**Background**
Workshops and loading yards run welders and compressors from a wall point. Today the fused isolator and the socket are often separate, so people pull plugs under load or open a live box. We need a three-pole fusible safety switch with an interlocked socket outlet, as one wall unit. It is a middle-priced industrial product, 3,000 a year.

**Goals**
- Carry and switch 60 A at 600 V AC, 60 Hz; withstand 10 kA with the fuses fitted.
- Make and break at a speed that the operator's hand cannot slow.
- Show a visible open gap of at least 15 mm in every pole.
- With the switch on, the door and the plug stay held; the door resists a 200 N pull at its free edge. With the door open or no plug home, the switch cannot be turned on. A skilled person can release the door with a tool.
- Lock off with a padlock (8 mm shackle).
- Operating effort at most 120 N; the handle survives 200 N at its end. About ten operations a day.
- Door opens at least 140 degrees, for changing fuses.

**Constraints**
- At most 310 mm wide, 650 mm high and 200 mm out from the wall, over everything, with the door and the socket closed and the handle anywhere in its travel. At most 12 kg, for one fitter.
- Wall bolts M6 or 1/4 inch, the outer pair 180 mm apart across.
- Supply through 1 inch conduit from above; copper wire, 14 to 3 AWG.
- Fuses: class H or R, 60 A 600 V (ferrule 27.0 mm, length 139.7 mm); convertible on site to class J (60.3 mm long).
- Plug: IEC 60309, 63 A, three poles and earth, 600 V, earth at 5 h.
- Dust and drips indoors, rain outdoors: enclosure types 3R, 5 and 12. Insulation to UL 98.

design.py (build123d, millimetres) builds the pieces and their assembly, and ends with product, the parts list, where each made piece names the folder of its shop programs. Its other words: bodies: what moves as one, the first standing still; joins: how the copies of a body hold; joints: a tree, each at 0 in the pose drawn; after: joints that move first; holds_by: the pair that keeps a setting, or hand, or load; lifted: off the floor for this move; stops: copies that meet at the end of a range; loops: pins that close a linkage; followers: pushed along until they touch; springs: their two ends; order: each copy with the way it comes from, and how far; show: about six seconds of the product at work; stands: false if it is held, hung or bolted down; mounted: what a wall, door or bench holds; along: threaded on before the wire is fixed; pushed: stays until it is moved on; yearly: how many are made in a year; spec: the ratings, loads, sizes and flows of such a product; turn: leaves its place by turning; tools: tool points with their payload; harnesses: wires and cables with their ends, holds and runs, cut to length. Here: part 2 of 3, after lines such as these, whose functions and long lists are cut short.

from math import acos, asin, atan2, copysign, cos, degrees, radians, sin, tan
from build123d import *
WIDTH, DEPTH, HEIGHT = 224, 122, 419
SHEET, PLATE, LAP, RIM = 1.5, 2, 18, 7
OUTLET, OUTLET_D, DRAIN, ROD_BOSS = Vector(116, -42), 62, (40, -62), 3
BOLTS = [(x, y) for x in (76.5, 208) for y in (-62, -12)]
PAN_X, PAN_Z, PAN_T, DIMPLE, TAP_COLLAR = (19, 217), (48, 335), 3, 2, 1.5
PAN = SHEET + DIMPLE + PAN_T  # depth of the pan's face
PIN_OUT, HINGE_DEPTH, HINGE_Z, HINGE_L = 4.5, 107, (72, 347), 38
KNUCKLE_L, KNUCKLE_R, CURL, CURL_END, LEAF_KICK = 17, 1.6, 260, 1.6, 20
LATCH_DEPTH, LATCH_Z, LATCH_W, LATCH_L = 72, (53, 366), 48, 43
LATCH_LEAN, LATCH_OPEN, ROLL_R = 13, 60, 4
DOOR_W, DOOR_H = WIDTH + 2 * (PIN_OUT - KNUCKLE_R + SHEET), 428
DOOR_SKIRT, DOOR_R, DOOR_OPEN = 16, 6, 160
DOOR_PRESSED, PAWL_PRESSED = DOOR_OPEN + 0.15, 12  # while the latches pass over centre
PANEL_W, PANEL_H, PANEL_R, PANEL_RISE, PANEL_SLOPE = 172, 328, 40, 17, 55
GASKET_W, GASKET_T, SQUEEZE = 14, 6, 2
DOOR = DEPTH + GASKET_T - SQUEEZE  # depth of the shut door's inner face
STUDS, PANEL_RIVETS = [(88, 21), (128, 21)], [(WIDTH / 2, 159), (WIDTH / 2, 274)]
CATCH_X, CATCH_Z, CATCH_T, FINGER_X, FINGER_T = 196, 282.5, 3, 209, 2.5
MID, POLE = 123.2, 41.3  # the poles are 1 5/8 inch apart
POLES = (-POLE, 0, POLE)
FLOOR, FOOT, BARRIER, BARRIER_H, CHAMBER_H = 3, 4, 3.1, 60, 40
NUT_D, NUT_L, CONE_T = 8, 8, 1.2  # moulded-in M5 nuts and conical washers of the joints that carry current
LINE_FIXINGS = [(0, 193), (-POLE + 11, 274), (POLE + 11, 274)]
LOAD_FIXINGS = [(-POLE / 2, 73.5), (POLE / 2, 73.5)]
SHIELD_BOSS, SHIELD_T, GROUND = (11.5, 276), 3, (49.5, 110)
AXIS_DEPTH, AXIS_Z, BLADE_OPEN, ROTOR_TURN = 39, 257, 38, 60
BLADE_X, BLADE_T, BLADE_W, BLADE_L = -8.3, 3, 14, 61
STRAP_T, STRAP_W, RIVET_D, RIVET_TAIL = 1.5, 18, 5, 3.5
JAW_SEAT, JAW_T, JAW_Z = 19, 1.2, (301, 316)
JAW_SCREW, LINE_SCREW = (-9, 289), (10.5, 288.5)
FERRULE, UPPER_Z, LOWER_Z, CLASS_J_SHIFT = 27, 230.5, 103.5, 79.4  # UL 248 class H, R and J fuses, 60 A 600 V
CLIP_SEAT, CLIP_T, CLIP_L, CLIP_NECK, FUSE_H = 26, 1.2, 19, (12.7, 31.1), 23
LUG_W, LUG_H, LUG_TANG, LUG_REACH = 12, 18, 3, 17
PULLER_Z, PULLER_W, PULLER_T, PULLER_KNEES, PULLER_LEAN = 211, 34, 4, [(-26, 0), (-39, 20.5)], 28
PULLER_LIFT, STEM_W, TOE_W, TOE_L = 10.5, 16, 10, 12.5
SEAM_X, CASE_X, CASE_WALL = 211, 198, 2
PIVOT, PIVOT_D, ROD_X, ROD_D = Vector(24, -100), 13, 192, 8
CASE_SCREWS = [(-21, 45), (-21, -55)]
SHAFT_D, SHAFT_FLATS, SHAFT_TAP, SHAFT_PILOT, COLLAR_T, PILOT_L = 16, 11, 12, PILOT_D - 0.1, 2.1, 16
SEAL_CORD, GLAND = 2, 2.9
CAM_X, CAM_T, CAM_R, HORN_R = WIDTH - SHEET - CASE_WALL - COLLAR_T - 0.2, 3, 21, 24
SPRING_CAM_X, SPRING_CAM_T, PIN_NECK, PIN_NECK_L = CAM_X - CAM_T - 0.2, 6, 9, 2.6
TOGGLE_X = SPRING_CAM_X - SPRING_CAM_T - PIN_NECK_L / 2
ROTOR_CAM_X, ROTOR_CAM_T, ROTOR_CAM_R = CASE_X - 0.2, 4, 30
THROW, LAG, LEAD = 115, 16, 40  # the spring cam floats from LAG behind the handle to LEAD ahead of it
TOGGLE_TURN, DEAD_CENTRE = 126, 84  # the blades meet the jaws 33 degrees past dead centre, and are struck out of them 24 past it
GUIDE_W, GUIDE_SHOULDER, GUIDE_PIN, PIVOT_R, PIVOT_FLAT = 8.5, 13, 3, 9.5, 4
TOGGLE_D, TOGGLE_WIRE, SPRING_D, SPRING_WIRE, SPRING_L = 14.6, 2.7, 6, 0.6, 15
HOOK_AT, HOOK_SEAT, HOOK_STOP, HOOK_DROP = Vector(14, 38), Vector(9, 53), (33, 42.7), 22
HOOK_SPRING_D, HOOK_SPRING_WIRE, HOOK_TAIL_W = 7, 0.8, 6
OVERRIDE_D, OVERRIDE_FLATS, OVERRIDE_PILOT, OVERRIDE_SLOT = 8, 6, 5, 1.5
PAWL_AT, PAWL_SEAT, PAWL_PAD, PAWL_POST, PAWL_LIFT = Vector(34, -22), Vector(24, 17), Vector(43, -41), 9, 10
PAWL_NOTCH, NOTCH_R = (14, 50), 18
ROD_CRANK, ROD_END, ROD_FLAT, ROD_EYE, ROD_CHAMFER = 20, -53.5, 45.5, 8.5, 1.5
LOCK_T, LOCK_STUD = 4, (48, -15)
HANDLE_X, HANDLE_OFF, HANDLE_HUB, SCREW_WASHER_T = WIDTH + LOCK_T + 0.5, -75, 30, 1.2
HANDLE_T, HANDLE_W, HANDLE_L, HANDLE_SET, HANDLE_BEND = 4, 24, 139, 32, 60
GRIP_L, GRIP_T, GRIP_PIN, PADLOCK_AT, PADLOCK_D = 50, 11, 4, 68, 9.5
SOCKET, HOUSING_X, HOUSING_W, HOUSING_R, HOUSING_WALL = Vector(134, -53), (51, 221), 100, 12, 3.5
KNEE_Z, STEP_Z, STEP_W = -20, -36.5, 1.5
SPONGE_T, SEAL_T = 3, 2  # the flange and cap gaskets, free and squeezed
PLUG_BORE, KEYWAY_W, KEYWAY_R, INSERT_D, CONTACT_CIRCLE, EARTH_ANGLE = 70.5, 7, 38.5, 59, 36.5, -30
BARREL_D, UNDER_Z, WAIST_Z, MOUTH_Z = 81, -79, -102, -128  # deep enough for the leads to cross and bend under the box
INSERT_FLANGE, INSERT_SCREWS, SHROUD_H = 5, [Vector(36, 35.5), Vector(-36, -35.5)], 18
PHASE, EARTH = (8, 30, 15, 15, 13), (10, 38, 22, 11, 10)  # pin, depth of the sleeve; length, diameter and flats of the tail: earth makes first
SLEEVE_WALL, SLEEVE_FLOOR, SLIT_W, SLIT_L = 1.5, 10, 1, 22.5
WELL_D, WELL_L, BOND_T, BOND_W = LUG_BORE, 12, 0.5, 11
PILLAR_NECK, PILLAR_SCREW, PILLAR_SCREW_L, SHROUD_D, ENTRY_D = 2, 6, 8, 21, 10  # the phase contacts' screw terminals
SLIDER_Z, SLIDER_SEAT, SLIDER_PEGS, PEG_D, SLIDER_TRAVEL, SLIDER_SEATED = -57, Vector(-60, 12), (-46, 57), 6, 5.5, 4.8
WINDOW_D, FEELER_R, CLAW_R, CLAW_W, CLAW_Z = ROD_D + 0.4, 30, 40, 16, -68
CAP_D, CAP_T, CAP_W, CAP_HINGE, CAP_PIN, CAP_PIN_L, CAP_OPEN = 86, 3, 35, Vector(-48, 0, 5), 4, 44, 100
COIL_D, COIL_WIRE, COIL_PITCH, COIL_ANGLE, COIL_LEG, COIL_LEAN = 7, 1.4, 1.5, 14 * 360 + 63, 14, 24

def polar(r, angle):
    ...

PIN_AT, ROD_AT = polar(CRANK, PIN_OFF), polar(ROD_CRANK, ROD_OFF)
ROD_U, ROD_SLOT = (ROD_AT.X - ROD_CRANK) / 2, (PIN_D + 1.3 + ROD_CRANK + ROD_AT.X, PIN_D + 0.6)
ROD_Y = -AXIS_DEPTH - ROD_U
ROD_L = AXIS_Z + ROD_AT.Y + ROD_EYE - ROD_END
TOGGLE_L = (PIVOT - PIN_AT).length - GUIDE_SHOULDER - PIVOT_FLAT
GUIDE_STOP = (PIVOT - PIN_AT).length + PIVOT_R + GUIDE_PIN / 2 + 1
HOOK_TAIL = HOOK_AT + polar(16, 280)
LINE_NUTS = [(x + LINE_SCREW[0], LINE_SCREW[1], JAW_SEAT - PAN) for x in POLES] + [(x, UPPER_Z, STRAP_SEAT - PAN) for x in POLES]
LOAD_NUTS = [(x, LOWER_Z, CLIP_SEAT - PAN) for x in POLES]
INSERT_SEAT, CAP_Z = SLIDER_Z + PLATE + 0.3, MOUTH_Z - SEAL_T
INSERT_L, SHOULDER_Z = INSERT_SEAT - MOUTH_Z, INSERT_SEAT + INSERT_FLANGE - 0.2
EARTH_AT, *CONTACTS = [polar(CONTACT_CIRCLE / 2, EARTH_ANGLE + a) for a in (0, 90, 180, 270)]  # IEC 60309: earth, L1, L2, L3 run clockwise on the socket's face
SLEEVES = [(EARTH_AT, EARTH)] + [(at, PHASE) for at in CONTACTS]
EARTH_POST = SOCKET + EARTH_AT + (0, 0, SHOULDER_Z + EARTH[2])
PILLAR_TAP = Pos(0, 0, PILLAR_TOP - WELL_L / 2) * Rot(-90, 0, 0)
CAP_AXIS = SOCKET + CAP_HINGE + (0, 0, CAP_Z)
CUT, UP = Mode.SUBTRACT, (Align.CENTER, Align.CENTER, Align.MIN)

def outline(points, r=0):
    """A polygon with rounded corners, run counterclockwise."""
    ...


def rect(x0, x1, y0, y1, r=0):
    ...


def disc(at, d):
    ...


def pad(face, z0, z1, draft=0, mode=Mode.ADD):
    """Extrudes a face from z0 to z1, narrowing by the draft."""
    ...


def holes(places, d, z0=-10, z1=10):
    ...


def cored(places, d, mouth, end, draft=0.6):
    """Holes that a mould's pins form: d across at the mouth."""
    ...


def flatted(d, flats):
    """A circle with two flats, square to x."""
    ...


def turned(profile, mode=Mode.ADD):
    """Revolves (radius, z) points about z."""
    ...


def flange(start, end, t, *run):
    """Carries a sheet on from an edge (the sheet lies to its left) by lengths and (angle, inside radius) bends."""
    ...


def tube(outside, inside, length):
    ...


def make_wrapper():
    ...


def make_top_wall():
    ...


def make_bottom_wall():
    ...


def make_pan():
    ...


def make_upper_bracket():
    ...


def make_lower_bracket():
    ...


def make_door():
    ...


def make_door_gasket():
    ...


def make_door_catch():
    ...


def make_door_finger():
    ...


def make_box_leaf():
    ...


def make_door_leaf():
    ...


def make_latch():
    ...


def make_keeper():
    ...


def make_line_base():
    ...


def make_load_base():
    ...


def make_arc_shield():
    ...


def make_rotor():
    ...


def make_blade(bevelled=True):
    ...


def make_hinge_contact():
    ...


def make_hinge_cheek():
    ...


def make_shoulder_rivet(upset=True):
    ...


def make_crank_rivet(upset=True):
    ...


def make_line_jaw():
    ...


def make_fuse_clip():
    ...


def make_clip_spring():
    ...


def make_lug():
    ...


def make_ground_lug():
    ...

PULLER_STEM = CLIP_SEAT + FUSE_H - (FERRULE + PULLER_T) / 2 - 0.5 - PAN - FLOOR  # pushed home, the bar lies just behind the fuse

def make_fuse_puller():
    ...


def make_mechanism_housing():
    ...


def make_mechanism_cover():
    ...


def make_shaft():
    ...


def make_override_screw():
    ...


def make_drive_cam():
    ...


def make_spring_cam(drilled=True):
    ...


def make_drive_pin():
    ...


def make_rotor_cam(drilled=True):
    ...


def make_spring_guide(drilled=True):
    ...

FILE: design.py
def make_spring_pivot():
    left, right, r = TOGGLE_X - CASE_X, TOGGLE_X - WIDTH + SHEET + 0.4, PIVOT_D / 2
    with BuildPart() as p:  # the guide slides through it along x
        turned([(0, right - 0.1), (r, right), (r, right + 1.8), (PIVOT_R, right + 1.9), (PIVOT_R, left - 2.3), (r, left - 2.2), (r, left), (0, left + 0.1)])
        pad(rect(-PIVOT_R, -PIVOT_FLAT, -PIVOT_R, PIVOT_R), -TOGGLE_D / 2 - 0.4, left - 2.2, mode=CUT)
        extrude(Plane.YZ.offset(-PIVOT_FLAT) * rect(-GUIDE_W / 2 - 0.3, GUIDE_W / 2 + 0.3, -1.3, 1.3), PIVOT_FLAT + PIVOT_R + 1, taper=0.5, mode=CUT)
    return p.part


def spigot(seat, way):
    """The tongue that centres a return spring."""
    return outline([seat + (-way, -1.6), seat + (2.5 * way, -1.2), seat + (2.5 * way, 1.2), seat + (-way, 1.6)])


def make_door_hook():
    with BuildPart() as p:
        with BuildSketch():
            add(outline([(HOOK_SEAT.X, 38), (19, 38), (26, 51), (47.6, 57), (50, 51), (56, 51.5), (65, 75), (62.5, 76), (51, 63.5), (24, 57.5), (HOOK_SEAT.X, 57.5)], 0.8))
            add(disc(HOOK_AT, 16))
            add(spigot(HOOK_SEAT, -1))
            SlotCenterPoint((HOOK_AT + HOOK_TAIL) / 2, HOOK_TAIL, HOOK_TAIL_W)  # rides up on the cam's lobe
            with Locations(HOOK_AT):
                add(flatted(OVERRIDE_D + 0.15, OVERRIDE_FLATS + 0.1), mode=CUT)
        extrude(amount=CAM_T)
    return p.part


def make_pawl():
    nose = [(28, 10), PAWL_SEAT - (0, 4), PAWL_SEAT + (0, 4), (21.5, 21), polar(NOTCH_R + 0.2, 47), polar(NOTCH_R + 0.2, 29.5), polar(CAM_R + 0.8, 29.5), (23.5, 2), (27.5, -20)]
    with BuildPart() as p:  # bars the handle while the door is open
        with BuildSketch():
            add(outline([(38, PAWL_PAD.Y - 4), (38, -22), (36, -2), *nose, (30, PAWL_PAD.Y - 4)], 0.8))
            add(disc(PAWL_AT, 14))
            add(spigot(PAWL_SEAT, 1))
            with Locations(PAWL_PAD - (6, 0)):
                SlotOverall(12, 8)
        extrude(amount=CAM_T)
        holes([PAWL_AT], PAWL_POST + 0.25)
    return p.part


def make_interlock_rod():
    flat = rect(-0.2 * ROD_D, 0.2 * ROD_D, -0.98 * ROD_D, 0.98 * ROD_D)
    with BuildPart() as p:  # z = 0 is its top
        pad(flat, -ROD_FLAT, 0)
        loft([flat.moved(Pos(0, 0, -ROD_FLAT)), disc((0, 0), ROD_D).moved(Pos(0, 0, -ROD_FLAT - 1.2 * ROD_D))])
        pad(disc((0, 0), ROD_D), -ROD_L, -ROD_FLAT - 1.2 * ROD_D)
        chamfer(p.edges().sort_by(Axis.Z)[0], ROD_CHAMFER)
        with BuildSketch(Plane.YZ):
            with Locations((0, -ROD_EYE)):
                SlotOverall(*ROD_SLOT)
        extrude(amount=ROD_D, both=True, mode=CUT)
    return p.part


def make_handle():
    half, grip = HANDLE_W / 2, HANDLE_L - GRIP_L
    slope = (HANDLE_SET - 3 * HANDLE_T * (1 - cos(radians(HANDLE_BEND)))) / sin(radians(HANDLE_BEND))
    with BuildPart() as p:  # z points away from the box; the set leaves room for fingers and a padlock
        pad(disc((0, 0), HANDLE_HUB), 0, HANDLE_T)
        pad(rect(0, 22, -half, half), 0, HANDLE_T)
        flange((22, -half), (22, half), HANDLE_T, (HANDLE_BEND, HANDLE_T), slope, (-HANDLE_BEND, HANDLE_T), 10)
        tang = [(50, half), (grip - 8, half), (grip - 2, 8), (HANDLE_L - 3.5, 8)]
        pad(outline(tang + [(x, -y) for x, y in reversed(tang)]), HANDLE_SET, HANDLE_SET + HANDLE_T)
        pad(flatted(SHAFT_D + 0.15, SHAFT_FLATS + 0.1), 0, HANDLE_T, mode=CUT)
        holes([(PADLOCK_AT, 0)], PADLOCK_D, 0, 40)
        holes([(HANDLE_L - GRIP_L / 2, 0)], GRIP_PIN, 0, 40)  # for the pin that keys the grip
    return p.part


def make_grip():
    middle = HANDLE_SET + HANDLE_T / 2
    with BuildPart() as p:  # moulded over the handle
        for side in (-1, 1):
            pad(rect(HANDLE_L - GRIP_L, HANDLE_L, -11.5, 11.5, 5), middle, middle + side * GRIP_T / 2, 3)
        fillet(p.edges().group_by(Axis.Z)[0] + p.edges().group_by(Axis.Z)[-1], 3.5)
        add(make_handle(), mode=CUT)
        holes([(HANDLE_L - GRIP_L / 2, 0)], GRIP_PIN + 0.2, 0, 60)
    return p.part


GLANDS = [(Vector(0, 0), SHAFT_D), (HOOK_AT, OVERRIDE_D)]


def make_lock_plate(drilled=True):
    def off(along, aside):
        return Vector(along, aside).rotate(Axis.Z, HANDLE_OFF)

    def on(along, aside):
        return Vector(along, aside).rotate(Axis.Z, HANDLE_OFF + THROW)

    root, reach = HANDLE_W / 2 + 2 * LOCK_T, HANDLE_SET + HANDLE_T - 2
    with BuildPart() as p:
        pad(outline([(-32, 66), (-32, -68), off(82, -root - 12), off(82, -root), off(46, -root), off(46, 40),
                     on(46, -40), on(46, root), on(82, root), on(82, root + 22)]), 0, LOCK_T)
        flange(off(82, -root), off(50, -root), LOCK_T, (-90, LOCK_T), reach, (90, LOCK_T), HANDLE_W - 2)
        flange(on(50, root), on(82, root), LOCK_T, (-90, LOCK_T), reach)
        holes(CASE_SCREWS, 5.5)
        holes([LOCK_STUD], 7.5)  # a stud earths the plate and shares the load on the stops
        holes([off(PADLOCK_AT, 0)], PADLOCK_D, -50, -10)
        for at, d in GLANDS if drilled else []:  # each cone presses an O-ring on both spindle and wall
            holes([at], d + 0.5)
            pad(disc(at, d + 2 * GLAND), LOCK_T, LOCK_T - GLAND, 45, CUT)
    return p.part


# Receptacle. The housing and its gasket are in the box's own coordinates.
def housing_outline(inset):
    (x0, x1), half = HOUSING_X, HOUSING_W / 2 - inset
    return rect(x0 + inset, x1 - inset, SOCKET.Y - half, SOCKET.Y + half, HOUSING_R - inset)


def housing_block(inset):
    """The outside (inset 0) or the hollow of the housing."""
    with BuildPart() as p:
        pad(housing_outline(inset), -SEAL_T, KNEE_Z, 1.5)
        extrude(p.faces().sort_by(Axis.Z)[0], KNEE_Z - STEP_Z - inset, taper=8)
        step = p.faces().sort_by(Axis.Z)[0].bounding_box().min.X - HOUSING_X[0] + STEP_W
        pad(housing_outline(step), STEP_Z + inset, UNDER_Z + inset, 1.5)
        fillet(p.edges().group_by(Axis.Z)[0], 1.5)
    return p.part


# place, top, thread, tap drill and depth of each tapped hole
HOUSING_TAPS = [(Vector(at), 0, 6, 5, 17) for at in BOLTS] + [(SOCKET + at, INSERT_SEAT, 5, 4.2, 12) for at in INSERT_SCREWS]


def boss(at, r):
    """A boss's outline, run out through the walls that are near; one that stands free is wider, for a stout core pin."""
    right, rear, fore = at.X > ROD_X, at.Y > SOCKET.Y + 30, at.Y < SOCKET.Y - 30
    if not (right or rear or fore):
        return disc(at, 2 * r + 3)
    return rect(at.X - r, at.X + r + 20 * right, at.Y - r - 20 * fore, at.Y + r + 20 * rear, 0.85 * r)


def housing_hollow():
    floor, rod, spring = UNDER_Z + HOUSING_WALL, Vector(ROD_X, ROD_Y), SOCKET + SLIDER_SEAT
    pegs = [SOCKET + (x, SLIDER_SEAT.Y) for x in SLIDER_PEGS]
    with BuildPart() as p:  # the room round the bosses, the slider's posts and the ribs beside its spring
        add(housing_block(HOUSING_WALL))
        for at, top, d, *_ in HOUSING_TAPS:
            pad(boss(at, d + 1), floor, min(top, -SEAL_T), 1, CUT)
        cored([*pegs, SOCKET + (50, -18)], PEG_D + 4, floor, SLIDER_Z, 1.5)
        cored(pegs, PEG_D, SLIDER_Z, SLIDER_Z + 3, 1.5)
        for backing in boss(rod, 9.5), rect(ROD_X, BOLTS[3][0], BOLTS[3][1] - 6, 0):  # backs the slider where the rod strikes it
            pad(backing, floor, SLIDER_Z, 1, CUT)
        pad(disc(rod, ROD_D + 4), SLIDER_Z, floor, 1.5)
        for side in (-1, 1):
            pad(rect(HOUSING_X[0], spring.X - 10, spring.Y + side * 2.8, spring.Y + side * 6.5), floor, SLIDER_Z + 4, 1.5, CUT)
        pad(Pos(SOCKET) * rect(30, CLAW_R + 9.5, -CLAW_W / 2 - 1.5, CLAW_W / 2 + 1.5, 1.5), floor, CLAW_Z - PLATE - 1, 1.5)  # well for the slider's claw
    return p.part


def make_receptacle_housing(drilled=True):
    with BuildPart() as p:
        for side in (-1, 1):  # lugs for the cap's pin
            y0, y1 = side * (CAP_W / 2 - 0.5), side * (CAP_PIN_L / 2 + 0.75)
            pad(Pos(SOCKET) * rect(CAP_HINGE.X - 6, CAP_HINGE.X + 6, y0, y1), UNDER_Z, CAP_AXIS.Z - 5, 1)
            pad(Pos(SOCKET) * rect(CAP_HINGE.X, -30, y0, y1), UNDER_Z, MOUTH_Z + 4, 1)
        fillet(p.edges().filter_by(Axis.Y).group_by(Axis.Z)[0], 4.5)
        add(housing_block(0))
        # the barrel, with a flat between the lugs, a rib over its keyway and a bulge over the claw's well
        pad(disc(SOCKET, BARREL_D), UNDER_Z, MOUTH_Z, 1)
        pad(Pos(SOCKET) * rect(1.5 - BARREL_D / 2, -30, -CAP_W / 2 - 2, CAP_W / 2 + 2), UNDER_Z, MOUTH_Z + 4, 1)
        pad(Pos(SOCKET) * rect(30, KEYWAY_R + 4.5, -KEYWAY_W / 2 - 4.5, KEYWAY_W / 2 + 4.5, 4), UNDER_Z, MOUTH_Z, 1)
        pad(Pos(SOCKET) * rect(30, CLAW_R + 13, -CLAW_W / 2 - 5, CLAW_W / 2 + 5, 4), UNDER_Z, CLAW_Z - PLATE - 1 - HOUSING_WALL, 1.5)
        add(housing_hollow(), mode=CUT)
        for end in (MOUTH_Z, UNDER_Z + HOUSING_WALL):
            pad(disc(SOCKET, PLUG_BORE), WAIST_Z, end, -1, CUT)
            pad(Pos(SOCKET) * rect(30, KEYWAY_R, -KEYWAY_W / 2, KEYWAY_W / 2, 1), WAIST_Z, end, -1, CUT)
        for x, y in BOLTS:  # collars pass through the gasket, so the bolts clamp metal on metal
            pad(disc((x, y), 11), -SEAL_T, 0, 3)
        for at, top, d, drill, depth in HOUSING_TAPS:
            pad(boss(at, d - 2), UNDER_Z, top - depth - 7.5, 1.5, CUT)
            cored([at], drill - 0.3, top, top - depth, 1.5)
            if drilled:
                holes([at], d, top - depth, top)
                holes([at], drill, top - depth - 3, top)
        for x, y in BOLTS[2:]:  # flutes keep the wall even behind the right-hand bosses
            pad(rect(x + 7, x + 20, y - 3.5, y + (16 if y > SOCKET.Y else 3.5), 2), UNDER_Z, -SEAL_T - 5, 1, CUT)
        if drilled:
            with Locations(CAP_AXIS):
                Cylinder(CAP_PIN / 2 + 0.05, 2 * CAP_PIN_L, rotation=(90, 0, 0), mode=CUT)
    return p.part


def make_flange_gasket():
    with BuildPart() as p:  # EPDM sponge
        pad(housing_outline(0), 0, SPONGE_T)
        holes([OUTLET], OUTLET_D + 2)
        holes([(ROD_X, ROD_Y)], ROD_D + 2)
        holes(BOLTS, 11.5)
    return p.part


def insert_flange():
    hub, ear = INSERT_D / 2 + 2.5, 6.3
    with BuildSketch() as s:
        with BuildLine():
            for at in INSERT_SCREWS:
                way, spread = degrees(atan2(at.Y, at.X)), degrees(acos((hub - ear) / at.length))
                CenterArc(at, ear, way - spread, 2 * spread)
                CenterArc((0, 0), hub, way + spread, 180 - 2 * spread)
                for angle in (way - spread, way + spread):
                    Line(polar(hub, angle), at + polar(ear, angle))
        make_face()
    pad(s.face(), 0, INSERT_FLANGE, 1)
    cored(INSERT_SCREWS, 5.6, INSERT_FLANGE, 0)


def make_insert():
    with BuildPart() as p:  # its flange also keeps the slider on its pegs
        pad(disc((0, 0), INSERT_D), 0, -INSERT_L, 0.5)
        insert_flange()
        for at, (pin, depth, *_) in SLEEVES:
            ledge = INSERT_FLANGE - depth - SLEEVE_FLOOR - 0.2
            cored([at], pin + 2 * SLEEVE_WALL + 1.5, INSERT_FLANGE, ledge, 0.5)
            cored([at], pin + 1.6, ledge, -INSERT_L, 0.5)
            cored([at.rotate(Axis.Z, 45) * 1.1], 10, INSERT_FLANGE, 4 - INSERT_L, 0.5)
        cored([(0, 0)], 14, INSERT_FLANGE, 4 - INSERT_L, 0.5)
    return p.part


def shroud(top):
    with BuildPart() as p:
        pad(disc((0, 0), SHROUD_D), 0, top, 3)
    return p.part


def screw_window():
    half = PILLAR_SCREW / 2 + 0.5
    with BuildPart() as p:  # cored from below, so the mould needs no slide
        pad(rect(-half, half, 0, SHROUD_D), 0, PHASE[2] - WELL_L / 2 + half, 0.5)
        add(shroud(SHROUD_H), mode=Mode.INTERSECT)
    return p.part


def radial(at):
    """A contact's place in the insert, with y pointing outward."""
    return Pos(at) * Rot(0, 0, degrees(atan2(-at.X, at.Y)))


def make_insert_cap():
    tower, window = shroud(SHROUD_H), screw_window()
    with BuildPart() as p:  # takes the plug's push on the contacts, and shrouds each live terminal but for a funnel and a window for its screw
        insert_flange()
        for at in CONTACTS:
            add(radial(at) * tower)
            add(radial(at) * window, mode=CUT)
        cored(CONTACTS, ENTRY_D, SHROUD_H, PHASE[2], 10)
        for at, (*_, tail, d, flats) in SLEEVES:
            pad(radial(at) * flatted(d + 0.6, flats + 0.5), 0, tail, 0.5, CUT)
    return p.part


def sleeve_bore(pin, depth):
    """(radius, z) of the mouth that grips the pin, the relief behind it and the drilled end."""
    r = pin / 2
    return [(r - 0.15, 0.5), (r - 0.15, 5), (r + 0.15, 6.5), (r + 0.15, depth), (r - 0.25, depth)]


def sleeve(pin, depth, tail, d, flats, neck=0):
    """A contact tube slit into four spring fingers, with flats on its tail that key it in the insert cap; z = 0 is its mouth."""
    r, outer, shoulder, end = pin / 2, pin / 2 + SLEEVE_WALL, depth + SLEEVE_FLOOR + neck, depth + SLEEVE_FLOOR + tail
    turned([(0, end), (d / 2, end), (d / 2, shoulder), (outer, shoulder), (outer, 0),
            (r + 0.35, 0), *sleeve_bore(pin, depth), (r - 0.25, depth + 1), (0, depth + 1)])
    for side in (-1, 1):
        pad(rect(side * flats / 2, side * d, -d, d), shoulder, end, mode=CUT)
    for angle in (0, 90):
        pad(Rot(0, 0, angle) * rect(-outer, outer, -SLIT_W / 2, SLIT_W / 2), 0, SLIT_L, mode=CUT)
    return end


def make_socket_contact():
    with BuildPart() as p:  # a pillar terminal: a set screw clamps the lead in the well; the neck lengthens the creepage between poles
        end = sleeve(*PHASE, PILLAR_NECK)
        holes([(0, 0)], WELL_D, end - WELL_L, end)
        pad(disc((0, 0), WELL_D + 1), end, end - 0.5, 45, CUT)
        with Locations(PILLAR_TAP):
            Cylinder(PILLAR_SCREW / 2, PILLAR_SCREW_L, align=UP, mode=CUT)
    return p.part


def make_earth_contact():
    with BuildPart() as p:  # tapped for the bonding strap's screw
        end = sleeve(*EARTH)
        holes([(0, 0)], 5, end - WELL_L, end)
        holes([(0, 0)], 4.2, end - WELL_L - 2, end)
    return p.part


def make_plug_slider():
    window, r, half = Vector(ROD_X + SLIDER_SEATED, ROD_Y) - SOCKET, 1.5 * PLATE, CLAW_W / 2
    feeler, claw, (end, y, _) = -FEELER_R - r - PLATE, CLAW_R + 3 + 2 * r + PLATE, SLIDER_SEAT
    # A ring round the insert. In its last 8 mm the plug's rim pushes the feeler aside, which draws the claw behind the plug's key;
    # only then does the window pass the rod, and the rod holds the claw there
    with BuildPart() as p:
        with BuildSketch():
            Circle(FEELER_R + 9)
            add(outline([(end, y + 7), (end, y - 7), (feeler - 8, y - 7), (feeler - 8, -12), (0, -24), (claw + 10, -24), (claw + 10, 3),
                         (window.X + 7, 3), window + (7, 1.8), window + (1.8, 7), window + (-13, 7), (window.X - 13, 24), (0, 24)], 2))
            add(spigot(SLIDER_SEAT, -1))
            for at, d in ((0, 0), 2 * FEELER_R), *[((x, y), PEG_D) for x in SLIDER_PEGS]:
                with Locations(Vector(at) + (SLIDER_TRAVEL / 2, 0)):
                    SlotOverall(d + SLIDER_TRAVEL, d + 0.3, mode=CUT)
            add([rect(feeler, 0, -7, 7), rect(0, claw, -half - 2, half + 2)], mode=CUT)
        extrude(amount=PLATE)
        holes([window], WINDOW_D)
        flange((feeler, -5), (feeler, 5), PLATE, (-125, r), 9.5)
        flange((claw, half), (claw, -half), PLATE, (-90, r), SLIDER_Z - CLAW_Z - 2 * r, (90, r), 3)
    return p.part


def make_bonding_strap():
    foot, ramp, arch, r, climb, dive = 7.5, 10, 21, 2, radians(50), radians(70)
    bends, span = r + BOND_T + arch, EARTH_POST.X - BOLTS[0][0]
    drop = (SHEET - EARTH_POST.Z + ramp * sin(climb) + bends * (cos(dive) - cos(climb))) / sin(dive)
    reach = foot + ramp * cos(climb) + bends * (sin(climb) + sin(dive)) + drop * cos(dive)
    with BuildPart() as p:  # from a masked land under a flange bolt to the earth contact; its lower end slants away from the leads
        pad(rect(-7, foot, -BOND_W / 2, BOND_W / 2), 0, BOND_T)
        flange((foot, -BOND_W / 2), (foot, BOND_W / 2), BOND_T, (degrees(climb), r), ramp, (-degrees(climb + dive), arch), drop, (degrees(dive), r), span + 6 - reach)
        holes([(0, 0)], 6.6)
        holes([(span, 0)], 5.5, INSERT_SEAT, 0)
    return p.part


def make_receptacle_cap(drilled=True):
    half = CAP_W / 2
    with BuildPart() as p:  # a flap with a tail for its spring and a tab for a finger
        with BuildSketch():
            Circle(CAP_D / 2)
            add([rect(CAP_HINGE.X - COIL_LEG - 2, 0, -half, half, 4), rect(0, CAP_D / 2 + 12, -10, 10, 5)])
        extrude(amount=-CAP_T)
        fillet(p.edges().group_by(Axis.Z)[0], 1.5)
        for side in (-1, 1):
            pad(rect(CAP_HINGE.X - 5, CAP_HINGE.X + 5, side * (half - 4), side * half), 0, CAP_HINGE.Z + 5, 0.5)
        fillet(p.edges().filter_by(Axis.Y).group_by(Axis.Z)[-1], 4.5)
        if drilled:
            with Locations(CAP_HINGE):
                Cylinder(CAP_PIN / 2 + 0.1, CAP_W, rotation=(90, 0, 0), mode=CUT)
    return p.part


def make_cap_gasket():
    with BuildPart() as p:  # soft foam, which the cap's spring can squeeze
        add(tube(CAP_D - 4, PLUG_BORE - 4, SPONGE_T))
    return p.part


COIL_L = COIL_PITCH * COIL_ANGLE / 360
COIL_LEGS = [Plane((COIL_D / 2, 0, -COIL_L / 2), z_dir=(0, -1, 0)), Plane(polar(COIL_D / 2, COIL_ANGLE) + (0, 0, COIL_L / 2), z_dir=polar(1, COIL_ANGLE + 90))]


def make_cap_spring():
    with BuildPart() as p:
        Cylinder((COIL_D + COIL_WIRE) / 2, COIL_L + COIL_WIRE)
        Cylinder((COIL_D - COIL_WIRE) / 2, COIL_L + COIL_WIRE, mode=CUT)
        with Locations(*COIL_LEGS):
            Cylinder(COIL_WIRE / 2 - 0.01, COIL_LEG, align=UP)
    return p.part


# Bought parts
def pan_screw(d, length, head, height, point=0):
    with BuildPart() as p:
        Cylinder(head / 2, height, align=UP)
        fillet(p.edges().sort_by(Axis.Z)[-1], 0.55 * height)
        turned([(0, 0), (d / 2, 0), (d / 2, (point or 0.12 * d) - length), (0.1 * d if point else 0.38 * d, -length), (0, -length)])
        with Locations((0, 0, height)):
            for angle in (0, 90):
                Box(d, 0.2 * d, height, rotation=(0, 0, angle), mode=CUT)
    return p.part


def hexagon(d, length, flats, height, washer=0):
    """A bolt or, without a length, a nut."""
    with BuildPart() as p:
        with BuildSketch():
            RegularPolygon(flats / 2, 6, major_radius=False)
        extrude(amount=height)
        if washer:
            pad(disc((0, 0), washer), 0, 1.2)
        if length:
            pad(disc((0, 0), d), -length, 0)
        else:
            holes([(0, 0)], d)
    return p.part


def make_wire_screw():
    with BuildPart() as p:  # its dog point reaches the floor of the wire's bore
        turned([(0, 0), (3.4, 0), (4, -0.6), (4, -7), (2.75, -7.7), (2.75, -12), (0, -12)])
        Box(8, 1.2, 4, mode=CUT)
    return p.part


def set_screw(d, length):
    with BuildPart() as p:  # z = 0 is its top
        turned([(0, 0), (d / 2, 0), (d / 2, 0.1 * d - length), (0.4 * d, -length), (0, -length)])
        with BuildSketch():
            RegularPolygon(d / 4, 6, major_radius=False)
        extrude(amount=-d / 2, mode=CUT)
    return p.part


def rivet(d, grip):
    with BuildPart() as p:
        with BuildSketch(Plane.XZ):
            with BuildLine():
                RadiusArc((0, 0.6 * d), (0.875 * d, 0), 0.94 * d)
                Polyline((0.875 * d, 0), (d / 2, 0), (d / 2, -grip / 2), (0, -grip / 2), (0, 0.6 * d))
            make_face()
        revolve()
        mirror(about=Plane.XY.offset(-grip / 2))
    return p.part


def weld_stud(d, length):
    with BuildPart() as p:
        Cylinder(d / 2, length, align=UP)
        Cylinder(d / 2 + 0.75, 0.8, align=UP)
    return p.part


# Places. The box hangs on a wall at y = 2, with the receptacle's cap at z = 0.
BOX = Pos(0, 0, CAP_T - CAP_Z)


def front(x, depth, z):
    """x to the right, y upward, z toward the door."""
    return BOX * Pos(x, -depth, z) * Rot(90, 0, 0)


def side(x, at=(0, 0), angle=0):
    """The mechanism's plane at x."""
    return BOX * Plane((x, -AXIS_DEPTH, AXIS_Z), (0, -1, 0), (-1, 0, 0)).location * Pos(Vector(at)) * Rot(0, 0, angle)


def facing(x, depth, z, along, out):
    """x along the box's y and z along its x, each with the given sign."""
    return BOX * Plane((x, -depth, z), (0, along, 0), (out, 0, 0)).location


def point(place, *at):
    return list((place * Pos(*at)).position) if at else list(place.position)


def way(place, *to):
    return list((place * Pos(*to)).position - place.position)


FLIP, HALF_TURN = Rot(180, 0, 0), Rot(0, 0, 180)
SWING = Pos(-PIN_OUT, -HINGE_DEPTH) * Rot(0, 0, -DOOR_OPEN) * Pos(PIN_OUT, HINGE_DEPTH)
LEDGE = LATCH_DEPTH + LATCH_L * cos(radians(LATCH_LEAN)) + (ROLL_R - KNUCKLE_R) * sin(radians(LATCH_LEAN)) - ROLL_R - SHEET
ON_PIN = Pos(0, 0, -KNUCKLE_R - SHEET)
UPPER_CLIPS = [front(MID + x, CLIP_SEAT, UPPER_Z) for x in POLES]
LOWER_CLIPS = [front(MID + x, CLIP_SEAT, LOWER_Z) * HALF_TURN for x in POLES]
JAWS = [front(MID + x, JAW_SEAT, 0) for x in POLES]
LINE_LUGS = [jaw * Pos(*LINE_SCREW, JAW_T) for jaw in JAWS]
LOAD_LUGS = [clip * Pos(0, 0, CLIP_T) for clip in LOWER_CLIPS]
GROUND_LUG = front(GROUND[0], PAN, GROUND[1])
BLADES = [side(MID + x + BLADE_X + BLADE_T / 2, angle=BLADE_OPEN) for x in POLES]
GUIDE = side(TOGGLE_X, PIN_AT, degrees(atan2(PIVOT.Y - PIN_AT.Y, PIVOT.X - PIN_AT.X)))
TOGGLE = GUIDE * Pos(GUIDE_SHOULDER, 0) * Rot(0, 90, 0)
HANDLE = side(HANDLE_X, angle=HANDLE_OFF) * FLIP
RECEPTACLE = BOX * Pos(SOCKET)
RETURNS = [side(CAM_X - CAM_T / 2, HOOK_SEAT) * Rot(0, -90, 0), side(CAM_X - CAM_T / 2, PAWL_SEAT) * Rot(0, 90, 0),
           RECEPTACLE * Pos(SLIDER_SEAT + (0, 0, SLIDER_Z + PLATE / 2)) * Rot(0, -90, 0)]
INSERT, CAP = RECEPTACLE * Pos(0, 0, INSERT_SEAT), RECEPTACLE * Pos(0, 0, CAP_Z)
EARTH_SOCKET, *SOCKETS = [RECEPTACLE * radial(at) * Pos(0, 0, SHOULDER_Z - SLEEVE_FLOOR - depth) for at, (_, depth, *_) in SLEEVES]
COIL = BOX * Pos(CAP_AXIS) * Rot(-90, 0, 0) * Rot(0, 0, COIL_LEAN)
TERMINALS = [place * Pos(0, 0, t) for places, t in ((LINE_LUGS, LUG_TANG), (UPPER_CLIPS, CLIP_T), (LOAD_LUGS, LUG_TANG)) for place in places]
EARTH_TERMINAL = BOX * Pos(EARTH_POST + (0, 0, BOND_T))

if __name__ == "__main__":
    box_leaf, door_leaf, latch, keeper = make_box_leaf(), make_door_leaf(), make_latch(), make_keeper()
    jaw, blade, hinge_contact, hinge_cheek, shoulder_rivet = make_line_jaw(), make_blade(), make_hinge_contact(), make_hinge_cheek(), make_shoulder_rivet()
    clip, clip_spring, lug, puller, socket = make_fuse_clip(), make_clip_spring(), make_lug(), make_fuse_puller(), make_socket_contact()
    wire_screw, return_spring = make_wire_screw(), tube(SPRING_D, SPRING_D - 2 * SPRING_WIRE, SPRING_L)
    assembly = Compound(children=[
        front(0, 0, 0) * make_wrapper(),  # Wrapper-1
        BOX * Pos(0, 0, HEIGHT - SHEET) * make_top_wall(),  # Top wall-1
        BOX * make_bottom_wall(),  # Bottom wall-1
        front(0, PAN - PAN_T, 0) * make_pan(),  # Mounting pan-1
        front(WIDTH / 2, -PLATE, HEIGHT) * make_upper_bracket(),  # Upper bracket-1
        front(WIDTH / 2, -PLATE, 0) * HALF_TURN * make_lower_bracket(),  # Lower bracket-1
        *[facing(0, HINGE_DEPTH, z, -1, -1) * box_leaf for z in HINGE_Z],  # Box leaf
        *[facing(WIDTH, LATCH_DEPTH, z, -1, 1) * box_leaf for z in LATCH_Z],  # Box leaf
        *[facing(WIDTH + PIN_OUT, LATCH_DEPTH, z, 1, -1) * Rot(0, -LATCH_LEAN, 0) * ON_PIN * latch for z in LATCH_Z],  # Latch
        *[BOX * Pos(-PIN_OUT, -HINGE_DEPTH, z + HINGE_L / 2) * rivet(3, HINGE_L) for z in HINGE_Z],  # Hinge pin
        *[BOX * Pos(WIDTH + PIN_OUT, -LATCH_DEPTH, z + HINGE_L / 2) * rivet(3, HINGE_L) for z in LATCH_Z],  # Hinge pin
        SWING * front(WIDTH / 2, DOOR, HEIGHT / 2) * make_door(),  # Door-1
        SWING * front(WIDTH / 2, DOOR - GASKET_T, HEIGHT / 2) * make_door_gasket(),  # Door gasket-1
        SWING * front(CATCH_X, DOOR, CATCH_Z) * FLIP * make_door_catch(),  # Door catch-1
        SWING * front(FINGER_X, DOOR, AXIS_Z + PAWL_PAD.Y) * FLIP * make_door_finger(),  # Door finger-1
        *[SWING * facing(-PIN_OUT, HINGE_DEPTH, z, 1, -1) * ON_PIN * door_leaf for z in HINGE_Z],  # Door leaf
        *[SWING * facing((WIDTH + DOOR_W) / 2, LEDGE, z, 1, 1) * keeper for z in LATCH_Z],  # Keeper
        *[SWING * front(x, DOOR, z) * FLIP * weld_stud(3, 10) for x, z in STUDS],  # Door stud

        *[SWING * front(x, DOOR + SHEET + PANEL_RISE, z) * rivet(3, SHEET) for x, z in PANEL_RIVETS],  # Panel rivet
        front(MID, PAN, 0) * make_line_base(),  # Line base-1
        front(MID, PAN, 0) * make_load_base(),  # Load base-1
        front(MID, PAN + CHAMBER_H, 0) * make_arc_shield(),  # Arc shield-1
        front(MID + SHIELD_BOSS[0], PAN + CHAMBER_H + SHIELD_T, SHIELD_BOSS[1]) * pan_screw(3.5, 9.5, 6.6, 2.9, 2.8),  # Shield screw-1
        *[front(MID, PAN - NUT_L, 0) * Pos(at) * tube(NUT_D, 5, NUT_L) for at in LINE_NUTS + LOAD_NUTS],  # Terminal nut
        *[front(MID + x, PAN + FOOT, z) * pan_screw(4, 8, 8, 3.1) for x, z in LINE_FIXINGS + LOAD_FIXINGS],  # Base screw
        *[place * jaw for place in JAWS],  # Line jaw
        *[place * Pos(*JAW_SCREW, JAW_T) * pan_screw(3.5, 9.5, 6.6, 2.9, 2.8) for place in JAWS],  # Jaw screw
        *[place * lug for place in LINE_LUGS + LOAD_LUGS],  # Lug
        *[place * tube(11, 5.3, CONE_T) for place in TERMINALS + [EARTH_TERMINAL]],  # Conical washer
        *[place * Pos(0, 0, CONE_T) * pan_screw(5, 12, 9.5, 3.7) for place in TERMINALS[:3]],  # Lug screw
        GROUND_LUG * make_ground_lug(),  # Ground lug-1
        GROUND_LUG * Pos(0, 0, LUG_TANG) * tube(10, 5.3, 0.6),  # Tooth washer-1
        GROUND_LUG * Pos(0, 0, LUG_TANG + 0.6) * hexagon(5, 8, 8, 3.5),  # Ground screw-1
        *[place * Pos(0, LUG_REACH, LUG_H + 1.5) * wire_screw for place in LINE_LUGS + LOAD_LUGS + [GROUND_LUG, GROUND_LUG * HALF_TURN]],  # Wire screw
        BOX * Pos(MID, -AXIS_DEPTH, AXIS_Z) * Rot(90 - BLADE_OPEN, 0, 0) * make_rotor(),  # Rotor-1
        *[place * blade for place in BLADES],  # Blade
        *[place * Pos(0, 0, -STRAP_T) * hinge_contact for place in UPPER_CLIPS],  # Hinge contact
        *[place * Pos(0, 0, -2 * STRAP_T) * hinge_cheek for place in UPPER_CLIPS],  # Hinge cheek
        *[place * Pos(0, 0, BLADE_T + STRAP_T) * tube(10, 5.3, 0.5) for place in BLADES],  # Wave washer
        *[place * FLIP * shoulder_rivet for place in BLADES],  # Shoulder rivet
        *[place * clip for place in UPPER_CLIPS + LOWER_CLIPS],  # Fuse clip
        *[place * clip_spring for place in UPPER_CLIPS + LOWER_CLIPS],  # Clip spring
        *[place * Pos(0, 0, CONE_T) * pan_screw(5, 12, 9.5, 3.7) for place in TERMINALS[3:]],  # Clip screw
        *[BOX * Pos(MID + x, -PAN - FLOOR - PULLER_STEM - PULLER_LIFT, PULLER_Z) * puller for x in POLES],  # Fuse puller
        side(SEAM_X) * make_mechanism_housing(),  # Mechanism housing-1
        side(SEAM_X) * make_mechanism_cover(),  # Mechanism cover-1
        side(CAM_X, angle=HANDLE_OFF) * FLIP * make_shaft(),  # Shaft-1
        side(CAM_X) * make_drive_cam(),  # Drive cam-1
        side(SPRING_CAM_X) * make_spring_cam(),  # Spring cam-1
        side(SPRING_CAM_X - SPRING_CAM_T, PIN_AT) * make_drive_pin(),  # Drive pin-1
        GUIDE * Pos(GUIDE_STOP, 0, -5) * tube(GUIDE_PIN, 1.8, 10),  # Guide pin-1
        GUIDE * Pos(0, 0, -PLATE / 2) * make_spring_guide(),  # Spring guide-1
        TOGGLE * tube(TOGGLE_D, TOGGLE_D - 2 * TOGGLE_WIRE, TOGGLE_L),  # Toggle spring-1
        GUIDE * Pos((PIVOT - PIN_AT).length, 0) * make_spring_pivot(),  # Spring pivot-1
        side(ROTOR_CAM_X) * make_rotor_cam(),  # Rotor cam-1
        side(ROTOR_CAM_X - ROTOR_CAM_T, ROD_AT) * FLIP * make_crank_rivet(),  # Crank rivet-1
        BOX * Pos(ROD_X, ROD_Y, ROD_END + ROD_L) * make_interlock_rod(),  # Interlock rod-1
        side(CAM_X) * make_door_hook(),  # Door hook-1
        side(CAM_X, HOOK_AT) * FLIP * make_override_screw(),  # Override screw-1
        side(CAM_X) * make_pawl(),  # Pawl-1
        RETURNS[0] * tube(HOOK_SPRING_D, HOOK_SPRING_D - 2 * HOOK_SPRING_WIRE, SPRING_L),  # Hook spring-1
        *[place * return_spring for place in RETURNS[1:]],  # Return spring
        side(WIDTH + LOCK_T) * make_lock_plate(),  # Lock plate-1
        *[side(WIDTH + LOCK_T, at) * FLIP * pan_screw(4.8, 19, 9.1, 4, 3.8) for at in CASE_SCREWS],  # Lock plate screw
        side(WIDTH, LOCK_STUD) * FLIP * weld_stud(5, 10),  # Earth stud-1
        side(WIDTH + LOCK_T, LOCK_STUD) * FLIP * hexagon(5, 0, 8, 5, 11.8),  # Earth nut-1
        side(WIDTH + 0.4 * SEAL_CORD) * Torus((SHAFT_D + SEAL_CORD) / 2, SEAL_CORD / 2),  # Shaft seal-1
        side(WIDTH + 0.4 * SEAL_CORD, HOOK_AT) * Torus((OVERRIDE_D + SEAL_CORD) / 2, SEAL_CORD / 2),  # Override seal-1
        side(HANDLE_X) * tube(30, 17, 0.5),  # Handle washer-1
        HANDLE * make_handle(),  # Handle-1
        HANDLE * make_grip(),  # Grip-1
        HANDLE * Pos(HANDLE_L - GRIP_L / 2, 0, HANDLE_SET + HANDLE_T / 2 - 5) * tube(GRIP_PIN, 2.4, 10),  # Grip pin-1
        HANDLE * Pos(0, 0, HANDLE_T) * tube(15, 5.3, SCREW_WASHER_T),  # Screw washer-1
        HANDLE * Pos(0, 0, HANDLE_T + SCREW_WASHER_T) * hexagon(5, 10, 8, 5.4, 11.8),  # Handle screw-1
        BOX * Pos(*DRAIN) * FLIP * pan_screw(6, 16, 12, 4.6),  # Drain screw-1
        BOX * make_receptacle_housing(),  # Receptacle housing-1
        BOX * Pos(0, 0, -SPONGE_T) * make_flange_gasket(),  # Flange gasket-1
        *[BOX * Pos(*at, SHEET + (BOND_T if at == BOLTS[0] else 0)) * hexagon(6, 16, 10, 6.6, 14.2) for at in BOLTS],  # Flange bolt
        BOX * Pos(*BOLTS[0], SHEET) * make_bonding_strap(),  # Bonding strap-1
        EARTH_TERMINAL * Pos(0, 0, CONE_T) * pan_screw(5, 10, 9.5, 3.7),  # Earth screw-1
        INSERT * make_insert(),  # Insert-1
        INSERT * Pos(0, 0, INSERT_FLANGE) * make_insert_cap(),  # Insert cap-1
        *[place * socket for place in SOCKETS],  # Socket contact
        *[place * PILLAR_TAP * Pos(0, 0, PILLAR_SCREW_L + 0.5) * set_screw(PILLAR_SCREW, PILLAR_SCREW_L) for place in SOCKETS],  # Terminal screw
        EARTH_SOCKET * make_earth_contact(),  # Earth contact-1
        *[INSERT * Pos(at.X, at.Y, 2 * INSERT_FLANGE) * pan_screw(5, 20, 9.5, 3.7) for at in INSERT_SCREWS],  # Insert screw
        RECEPTACLE * Pos(0, 0, SLIDER_Z) * make_plug_slider(),  # Plug slider-1
        CAP * make_receptacle_cap(),  # Receptacle cap-1
        CAP * make_cap_gasket(),  # Cap gasket-1
        COIL * make_cap_spring(),  # Cap spring-1
        COIL * Pos(0, 0, CAP_PIN_L / 2) * rivet(CAP_PIN, CAP_PIN_L),  # Cap pin-1
    ])


def copies(name, *numbers):
    return [f"{name}-{n}" for n in numbers]


def put(names, start, travel=150):
    return {"put": names if isinstance(names, list) else [names], "from": start, "travel": travel}


def throw(handle, spring_cam, seconds):
    return {"move": {"handle": handle, "toggle": spring_cam - handle}, "seconds": seconds}


GREY, YELLOW, BLACK, RED, TIN = "#87939b paint", "#c2ae62 zinc steel", "#1c1c1e plastic", "#e0302a plastic", "tin"
MADE = {
    ("steel DC01", GREY): ["Wrapper", "Top wall", "Bottom wall", "Mounting pan", "Upper bracket", "Lower bracket", "Door", "Keeper"],
    ("structural steel S355", GREY): ["Box leaf", "Door leaf", "Door catch", "Door finger", "Lock plate"],
    ("steel DC01", YELLOW): ["Latch"],
    ("mild steel S235", YELLOW): ["Interlock rod", "Spring guide"],
    ("structural steel S355", YELLOW): ["Handle"],
    ("alloy steel 42CrMo4", YELLOW): ["Shaft", "Spring cam"],
    ("case-hardening steel 16MnCr5", YELLOW): ["Drive cam", "Drive pin", "Rotor cam", "Crank rivet", "Door hook", "Pawl", "Plug slider"],
    ("free-cutting steel 11SMnPb30", YELLOW): ["Override screw"],
    ("cold-heading steel C10C", "zinc steel"): ["Shoulder rivet"],
    ("spring steel", YELLOW): ["Clip spring", "Toggle spring", "Hook spring", "Return spring", "Cap spring"],
    ("copper ETP", "silver"): ["Blade", "Hinge contact", "Hinge cheek"],
    ("copper ETP", "copper"): ["Bonding strap"],
    ("copper CuCr1Zr", "silver"): ["Line jaw"],  # hard temper
    ("beryllium copper", TIN): ["Fuse clip"],  # mill-hardened strip
    ("aluminium 6061-T6", TIN): ["Lug", "Ground lug"],
    ("brass C360", "silver"): ["Socket contact", "Earth contact"],
    ("aluminium A380", "#a9a7a8 paint"): ["Receptacle housing"],
    ("BMC", BLACK): ["Line base", "Load base", "Insert", "Insert cap"],
    ("BMC", RED): ["Rotor", "Spring pivot"],
    ("PA6-GF30 V0", BLACK): ["Mechanism housing", "Mechanism cover", "Receptacle cap"],
    ("PA6-GF30", RED): ["Grip"],
    ("PC V0", "#1a2fa8 plastic"): ["Fuse puller"],
    ("PC V0", "#dce6ea plastic"): ["Arc shield"],  # clear sheet
    ("foam", "black rubber"): ["Door gasket", "Flange gasket", "Cap gasket"],
}
# the wave and conical washers are drawn flat and the seals unsqueezed; the lock plate screws are bedded in sealant
BOUGHT = {"Hinge pin": f"RIVET 3x{HINGE_L}", "Panel rivet": f"RIVET 3x{SHEET}", "Base screw": "ISO7045 M4x8",
          "Jaw screw": "TAPPING 3.5x9.5", "Shield screw": "TAPPING 3.5x9.5", "Lug screw": "ISO7045 M5x12", "Clip screw": "ISO7045 M5x12", "Lock plate screw": "TAPPING 4.8x19",
          "Ground screw": "ISO4017 M5x8", "Wave washer": "DIN137 M5", "Handle washer": f"DIN137 M{SHAFT_D}", "Cap pin": f"RIVET {CAP_PIN}x{CAP_PIN_L}",
          "Shaft seal": f"ORING {SHAFT_D}x{SEAL_CORD}", "Override seal": f"ORING {OVERRIDE_D}x{SEAL_CORD}",
          "Drain screw": "ISO7045 M6x16", "Earth screw": "ISO7045 M5x10", "Insert screw": "ISO7045 M5x20", "Terminal screw": f"ISO4026 M{PILLAR_SCREW}x{PILLAR_SCREW_L}"}


def bought_screw(name, d, pitch, length, grams, finish):
    return {"bought": name, "finish": finish, "material": "steel", "grams": grams, "threads": [{"male": True, "d": d, "pitch": pitch, "from": [0, 0, 0], "to": [0, 0, -length]}]}


LEFT, RIGHT, FRONT, BACK, ABOVE, BELOW = [-1, 0, 0], [1, 0, 0], [0, -1, 0], [0, 1, 0], [0, 0, 1], [0, 0, -1]
ALONG_GUIDE, ALONG_BLADE = way(GUIDE, 1, 0), way(BLADES[0], -1, 0)
ROD_GUIDE = point(BOX, ROD_X, ROD_Y, ROD_BOSS + SHEET / 2)
DOOR_INSIDE, DOOR_EDGE = list(polar(1, 90 - DOOR_OPEN)), list(polar(1, -DOOR_OPEN))
THREE, BRACKETS = (1, 2, 3), ["Upper bracket-1", "Lower bracket-1"]
UNLOCKED = {"pawl": -PAWL_LIFT, "slider": SLIDER_SEATED}
SWITCH_ON = [throw(DEAD_CENTRE + LAG, DEAD_CENTRE, 0.7), throw(DEAD_CENTRE + LAG, TOGGLE_TURN, 0.15), throw(THROW, TOGGLE_TURN, 0.15)]
SWITCH_OFF = [throw(DEAD_CENTRE - LEAD, DEAD_CENTRE, 0.7), throw(DEAD_CENTRE - LEAD, DEAD_CENTRE - LEAD - LAG, 0.15), throw(0, 0, 0.3)]

product = {
    "name": "Fusible safety switch with interlocked receptacle, 60 A 600 V",
    "yearly": 3000,
    "pieces": {
        **{name: {"folder": name.lower().replace(" ", "_"), "material": material, "finish": finish} for (material, finish), names in MADE.items() for name in names},
        **{name: {"bought": size} for name, size in BOUGHT.items()},
        "Wire screw": bought_screw("slotted set screw with dog point ISO 7435 M8x12", 8, 1.25, 7.7, 3, "zinc steel"),
        "Flange bolt": bought_screw("serrated flange bolt DIN 6921 M6x16", 6, 1, 16, 7, YELLOW),
        "Handle screw": bought_screw("serrated flange bolt DIN 6921 M5x10", 5, 0.8, 10, 4, YELLOW),
        "Screw washer": {"bought": "large washer ISO 7093 M5", "finish": "zinc steel", "material": "steel", "grams": 1.5},
        "Door stud": {"bought": "weld stud ISO 13918 PT M3x10", "finish": "steel", "material": "steel", "grams": 0.6},
        "Earth stud": {"bought": "weld stud ISO 13918 PT M5x10", "finish": "steel", "material": "steel", "grams": 1.5,
                       "threads": [{"male": True, "d": 5, "pitch": 0.8, "from": [0, 0, 1.5], "to": [0, 0, 10]}]},
        "Earth nut": {"bought": "serrated flange nut DIN 6923 M5", "finish": YELLOW, "material": "steel", "grams": 1.8,
                      "threads": [{"male": False, "d": 5, "pitch": 0.8, "from": [0, 0, 0], "to": [0, 0, 5]}]},
        "Tooth washer": {"bought": "toothed lock washer DIN 6797 J 5.3", "finish": "zinc steel", "material": "steel", "grams": 0.2},
        "Terminal nut": {"bought": "knurled moulding insert DIN 16903 M5", "finish": "brass", "material": "brass", "grams": 2.2,
                         "threads": [{"male": False, "d": 5, "pitch": 0.8, "from": [0, 0, 0], "to": [0, 0, NUT_L]}]},
        "Conical washer": {"bought": "conical spring washer DIN 6796 5", "finish": YELLOW, "material": "spring steel", "grams": 0.7},
        "Guide pin": {"bought": f"spring pin ISO 8752 {GUIDE_PIN}x10", "finish": "blackened steel", "material": "spring steel", "grams": 0.4},
        "Grip pin": {"bought": f"spring pin ISO 8752 {GRIP_PIN}x10", "finish": "blackened steel", "material": "spring steel", "grams": 0.6},
    },
    "bodies": {
        "box": ["Wrapper-1"],
        "door": ["Door-1", "Door gasket-1", "Door catch-1", "Door finger-1", *[f"{n}-{i}" for n in ("Door leaf", "Keeper", "Door stud", "Panel rivet", "Hinge pin") for i in (1, 2)]],
        **{f"latch {i}": [f"Latch-{i}", f"Hinge pin-{i + 2}"] for i in (1, 2)},
        "handle": ["Handle-1", "Grip-1", "Grip pin-1", "Screw washer-1", "Handle screw-1", "Shaft-1", "Drive cam-1"], "toggle": ["Spring cam-1", "Drive pin-1"],
        "rotor": ["Rotor-1", *copies("Blade", *THREE), "Rotor cam-1", "Crank rivet-1"],
        "pivot": ["Spring pivot-1"], "guide": ["Spring guide-1", "Guide pin-1", "Toggle spring-1"], "rod": ["Interlock rod-1"],
        "hook": ["Door hook-1", "Override screw-1"], "pawl": ["Pawl-1"], "slider": ["Plug slider-1"], "cap": ["Receptacle cap-1", "Cap gasket-1"],
        **{f"puller {i}": [f"Fuse puller-{i}"] for i in THREE},
    },
    "joins": [
        # spot, projection and stud welds; the box's corners are also welded shut, with no bead drawn
        *[[name, "Wrapper-1", "weld"] for name in ["Top wall-1", "Bottom wall-1", "Mounting pan-1", "Earth stud-1", *BRACKETS, *copies("Box leaf", 1, 2, 3, 4)]],
        *[[name, "Door-1", "weld"] for name in ["Door catch-1", "Door finger-1", *copies("Door leaf", 1, 2), *copies("Keeper", 1, 2), *copies("Door stud", 1, 2)]],
        ["Door gasket-1", "Door-1", "glue"], ["Cap gasket-1", "Receptacle cap-1", "glue"], ["Grip-1", "Handle-1", "overmould"], ["Grip pin-1", "Handle-1", "press"],
        *[[f"Shoulder rivet-{i}", f"Hinge contact-{i}", "stake"] for i in THREE],
        ["Crank rivet-1", "Rotor cam-1", "stake"], ["Drive pin-1", "Spring cam-1", "press"], ["Guide pin-1", "Spring guide-1", "press"],
        *[["Line base-1" if i <= len(LINE_NUTS) else "Load base-1", f"Terminal nut-{i}", "overmould"] for i in range(1, 10)],
        *[[f"Clip spring-{i}", f"Fuse clip-{i}", "clamp"] for i in range(1, 7)],  # sprung on, with no screw
        ["Mechanism housing-1", "Mechanism cover-1", "snap"],
    ],
    "joints": [
        # the door's own finger lifts the pawl in the last degrees; the door is earthed through its pins and knuckles, which are masked for coating
        {"name": "door", "type": "hinge", "on": "box", "moves": "door", "at": point(BOX, -PIN_OUT, -HINGE_DEPTH, HINGE_Z[0]), "axis": ABOVE,
         "range": [-27, DOOR_PRESSED], "after": {"latch 1": LATCH_OPEN, "latch 2": LATCH_OPEN, "pawl": -PAWL_PRESSED}, "holds_by": "hand"},
        # the latches swing free while the door is open; on the shut door the gasket holds them over centre
        *[{"name": f"latch {i}", "type": "hinge", "on": "box", "moves": f"latch {i}", "at": point(BOX, WIDTH + PIN_OUT, -LATCH_DEPTH, z), "axis": ABOVE,
           "range": [0, 175 - LATCH_LEAN], "holds_by": "hand"} for i, z in enumerate(LATCH_Z, 1)],
        # the wave washer bears on a masked land of the lock plate: it earths the handle and keeps it where it is put
        {"name": "handle", "type": "hinge", "on": "box", "moves": "handle", "at": point(side(CAM_X)), "axis": LEFT, "range": [0, THROW],
         "after": {**UNLOCKED, "toggle": TOGGLE_TURN - THROW}, "holds_by": ["Handle washer-1", "Handle-1"]},
        # the lost motion between hand and spring: past dead centre the spring cam runs through it by itself
        {"name": "toggle", "type": "hinge", "on": "handle", "moves": "toggle", "at": point(side(SPRING_CAM_X - SPRING_CAM_T / 2)), "axis": LEFT, "range": [-LAG, LEAD],
         "after": {**UNLOCKED, "handle": DEAD_CENTRE - LEAD}},
        {"name": "rotor", "type": "hinge", "on": "box", "moves": "rotor", "at": point(side(MID)), "axis": LEFT, "range": [0, ROTOR_TURN]},
        {"name": "pivot", "type": "hinge", "on": "box", "moves": "pivot", "at": point(side(TOGGLE_X, PIVOT)), "axis": LEFT},
        {"name": "guide", "type": "hinge", "on": "toggle", "moves": "guide", "at": point(GUIDE), "axis": LEFT},
        {"name": "rod", "type": "slide", "on": "box", "moves": "rod", "at": ROD_GUIDE, "axis": BELOW, "range": [0, 2 * ROD_AT.Y]},
        {"name": "hook", "type": "hinge", "on": "box", "moves": "hook", "at": point(side(CAM_X, HOOK_AT)), "axis": LEFT, "range": [-HOOK_DROP, 0]},
        {"name": "pawl", "type": "hinge", "on": "box", "moves": "pawl", "at": point(side(CAM_X, PAWL_AT)), "axis": LEFT, "range": [-PAWL_PRESSED, 0]},
        {"name": "slider", "type": "slide", "on": "box", "moves": "slider", "at": point(RETURNS[2]), "axis": LEFT, "range": [0, SLIDER_TRAVEL]},
        {"name": "cap", "type": "hinge", "on": "box", "moves": "cap", "at": point(COIL), "axis": BACK, "range": [0, CAP_OPEN], "lifted": True},
        *[{"name": f"puller {i}", "type": "slide", "on": "box", "moves": f"puller {i}", "at": point(front(MID + x, CLIP_SEAT, PULLER_Z)), "axis": BACK,
           "range": [0, PULLER_LIFT]} for i, x in enumerate(POLES, 1)],
    ],
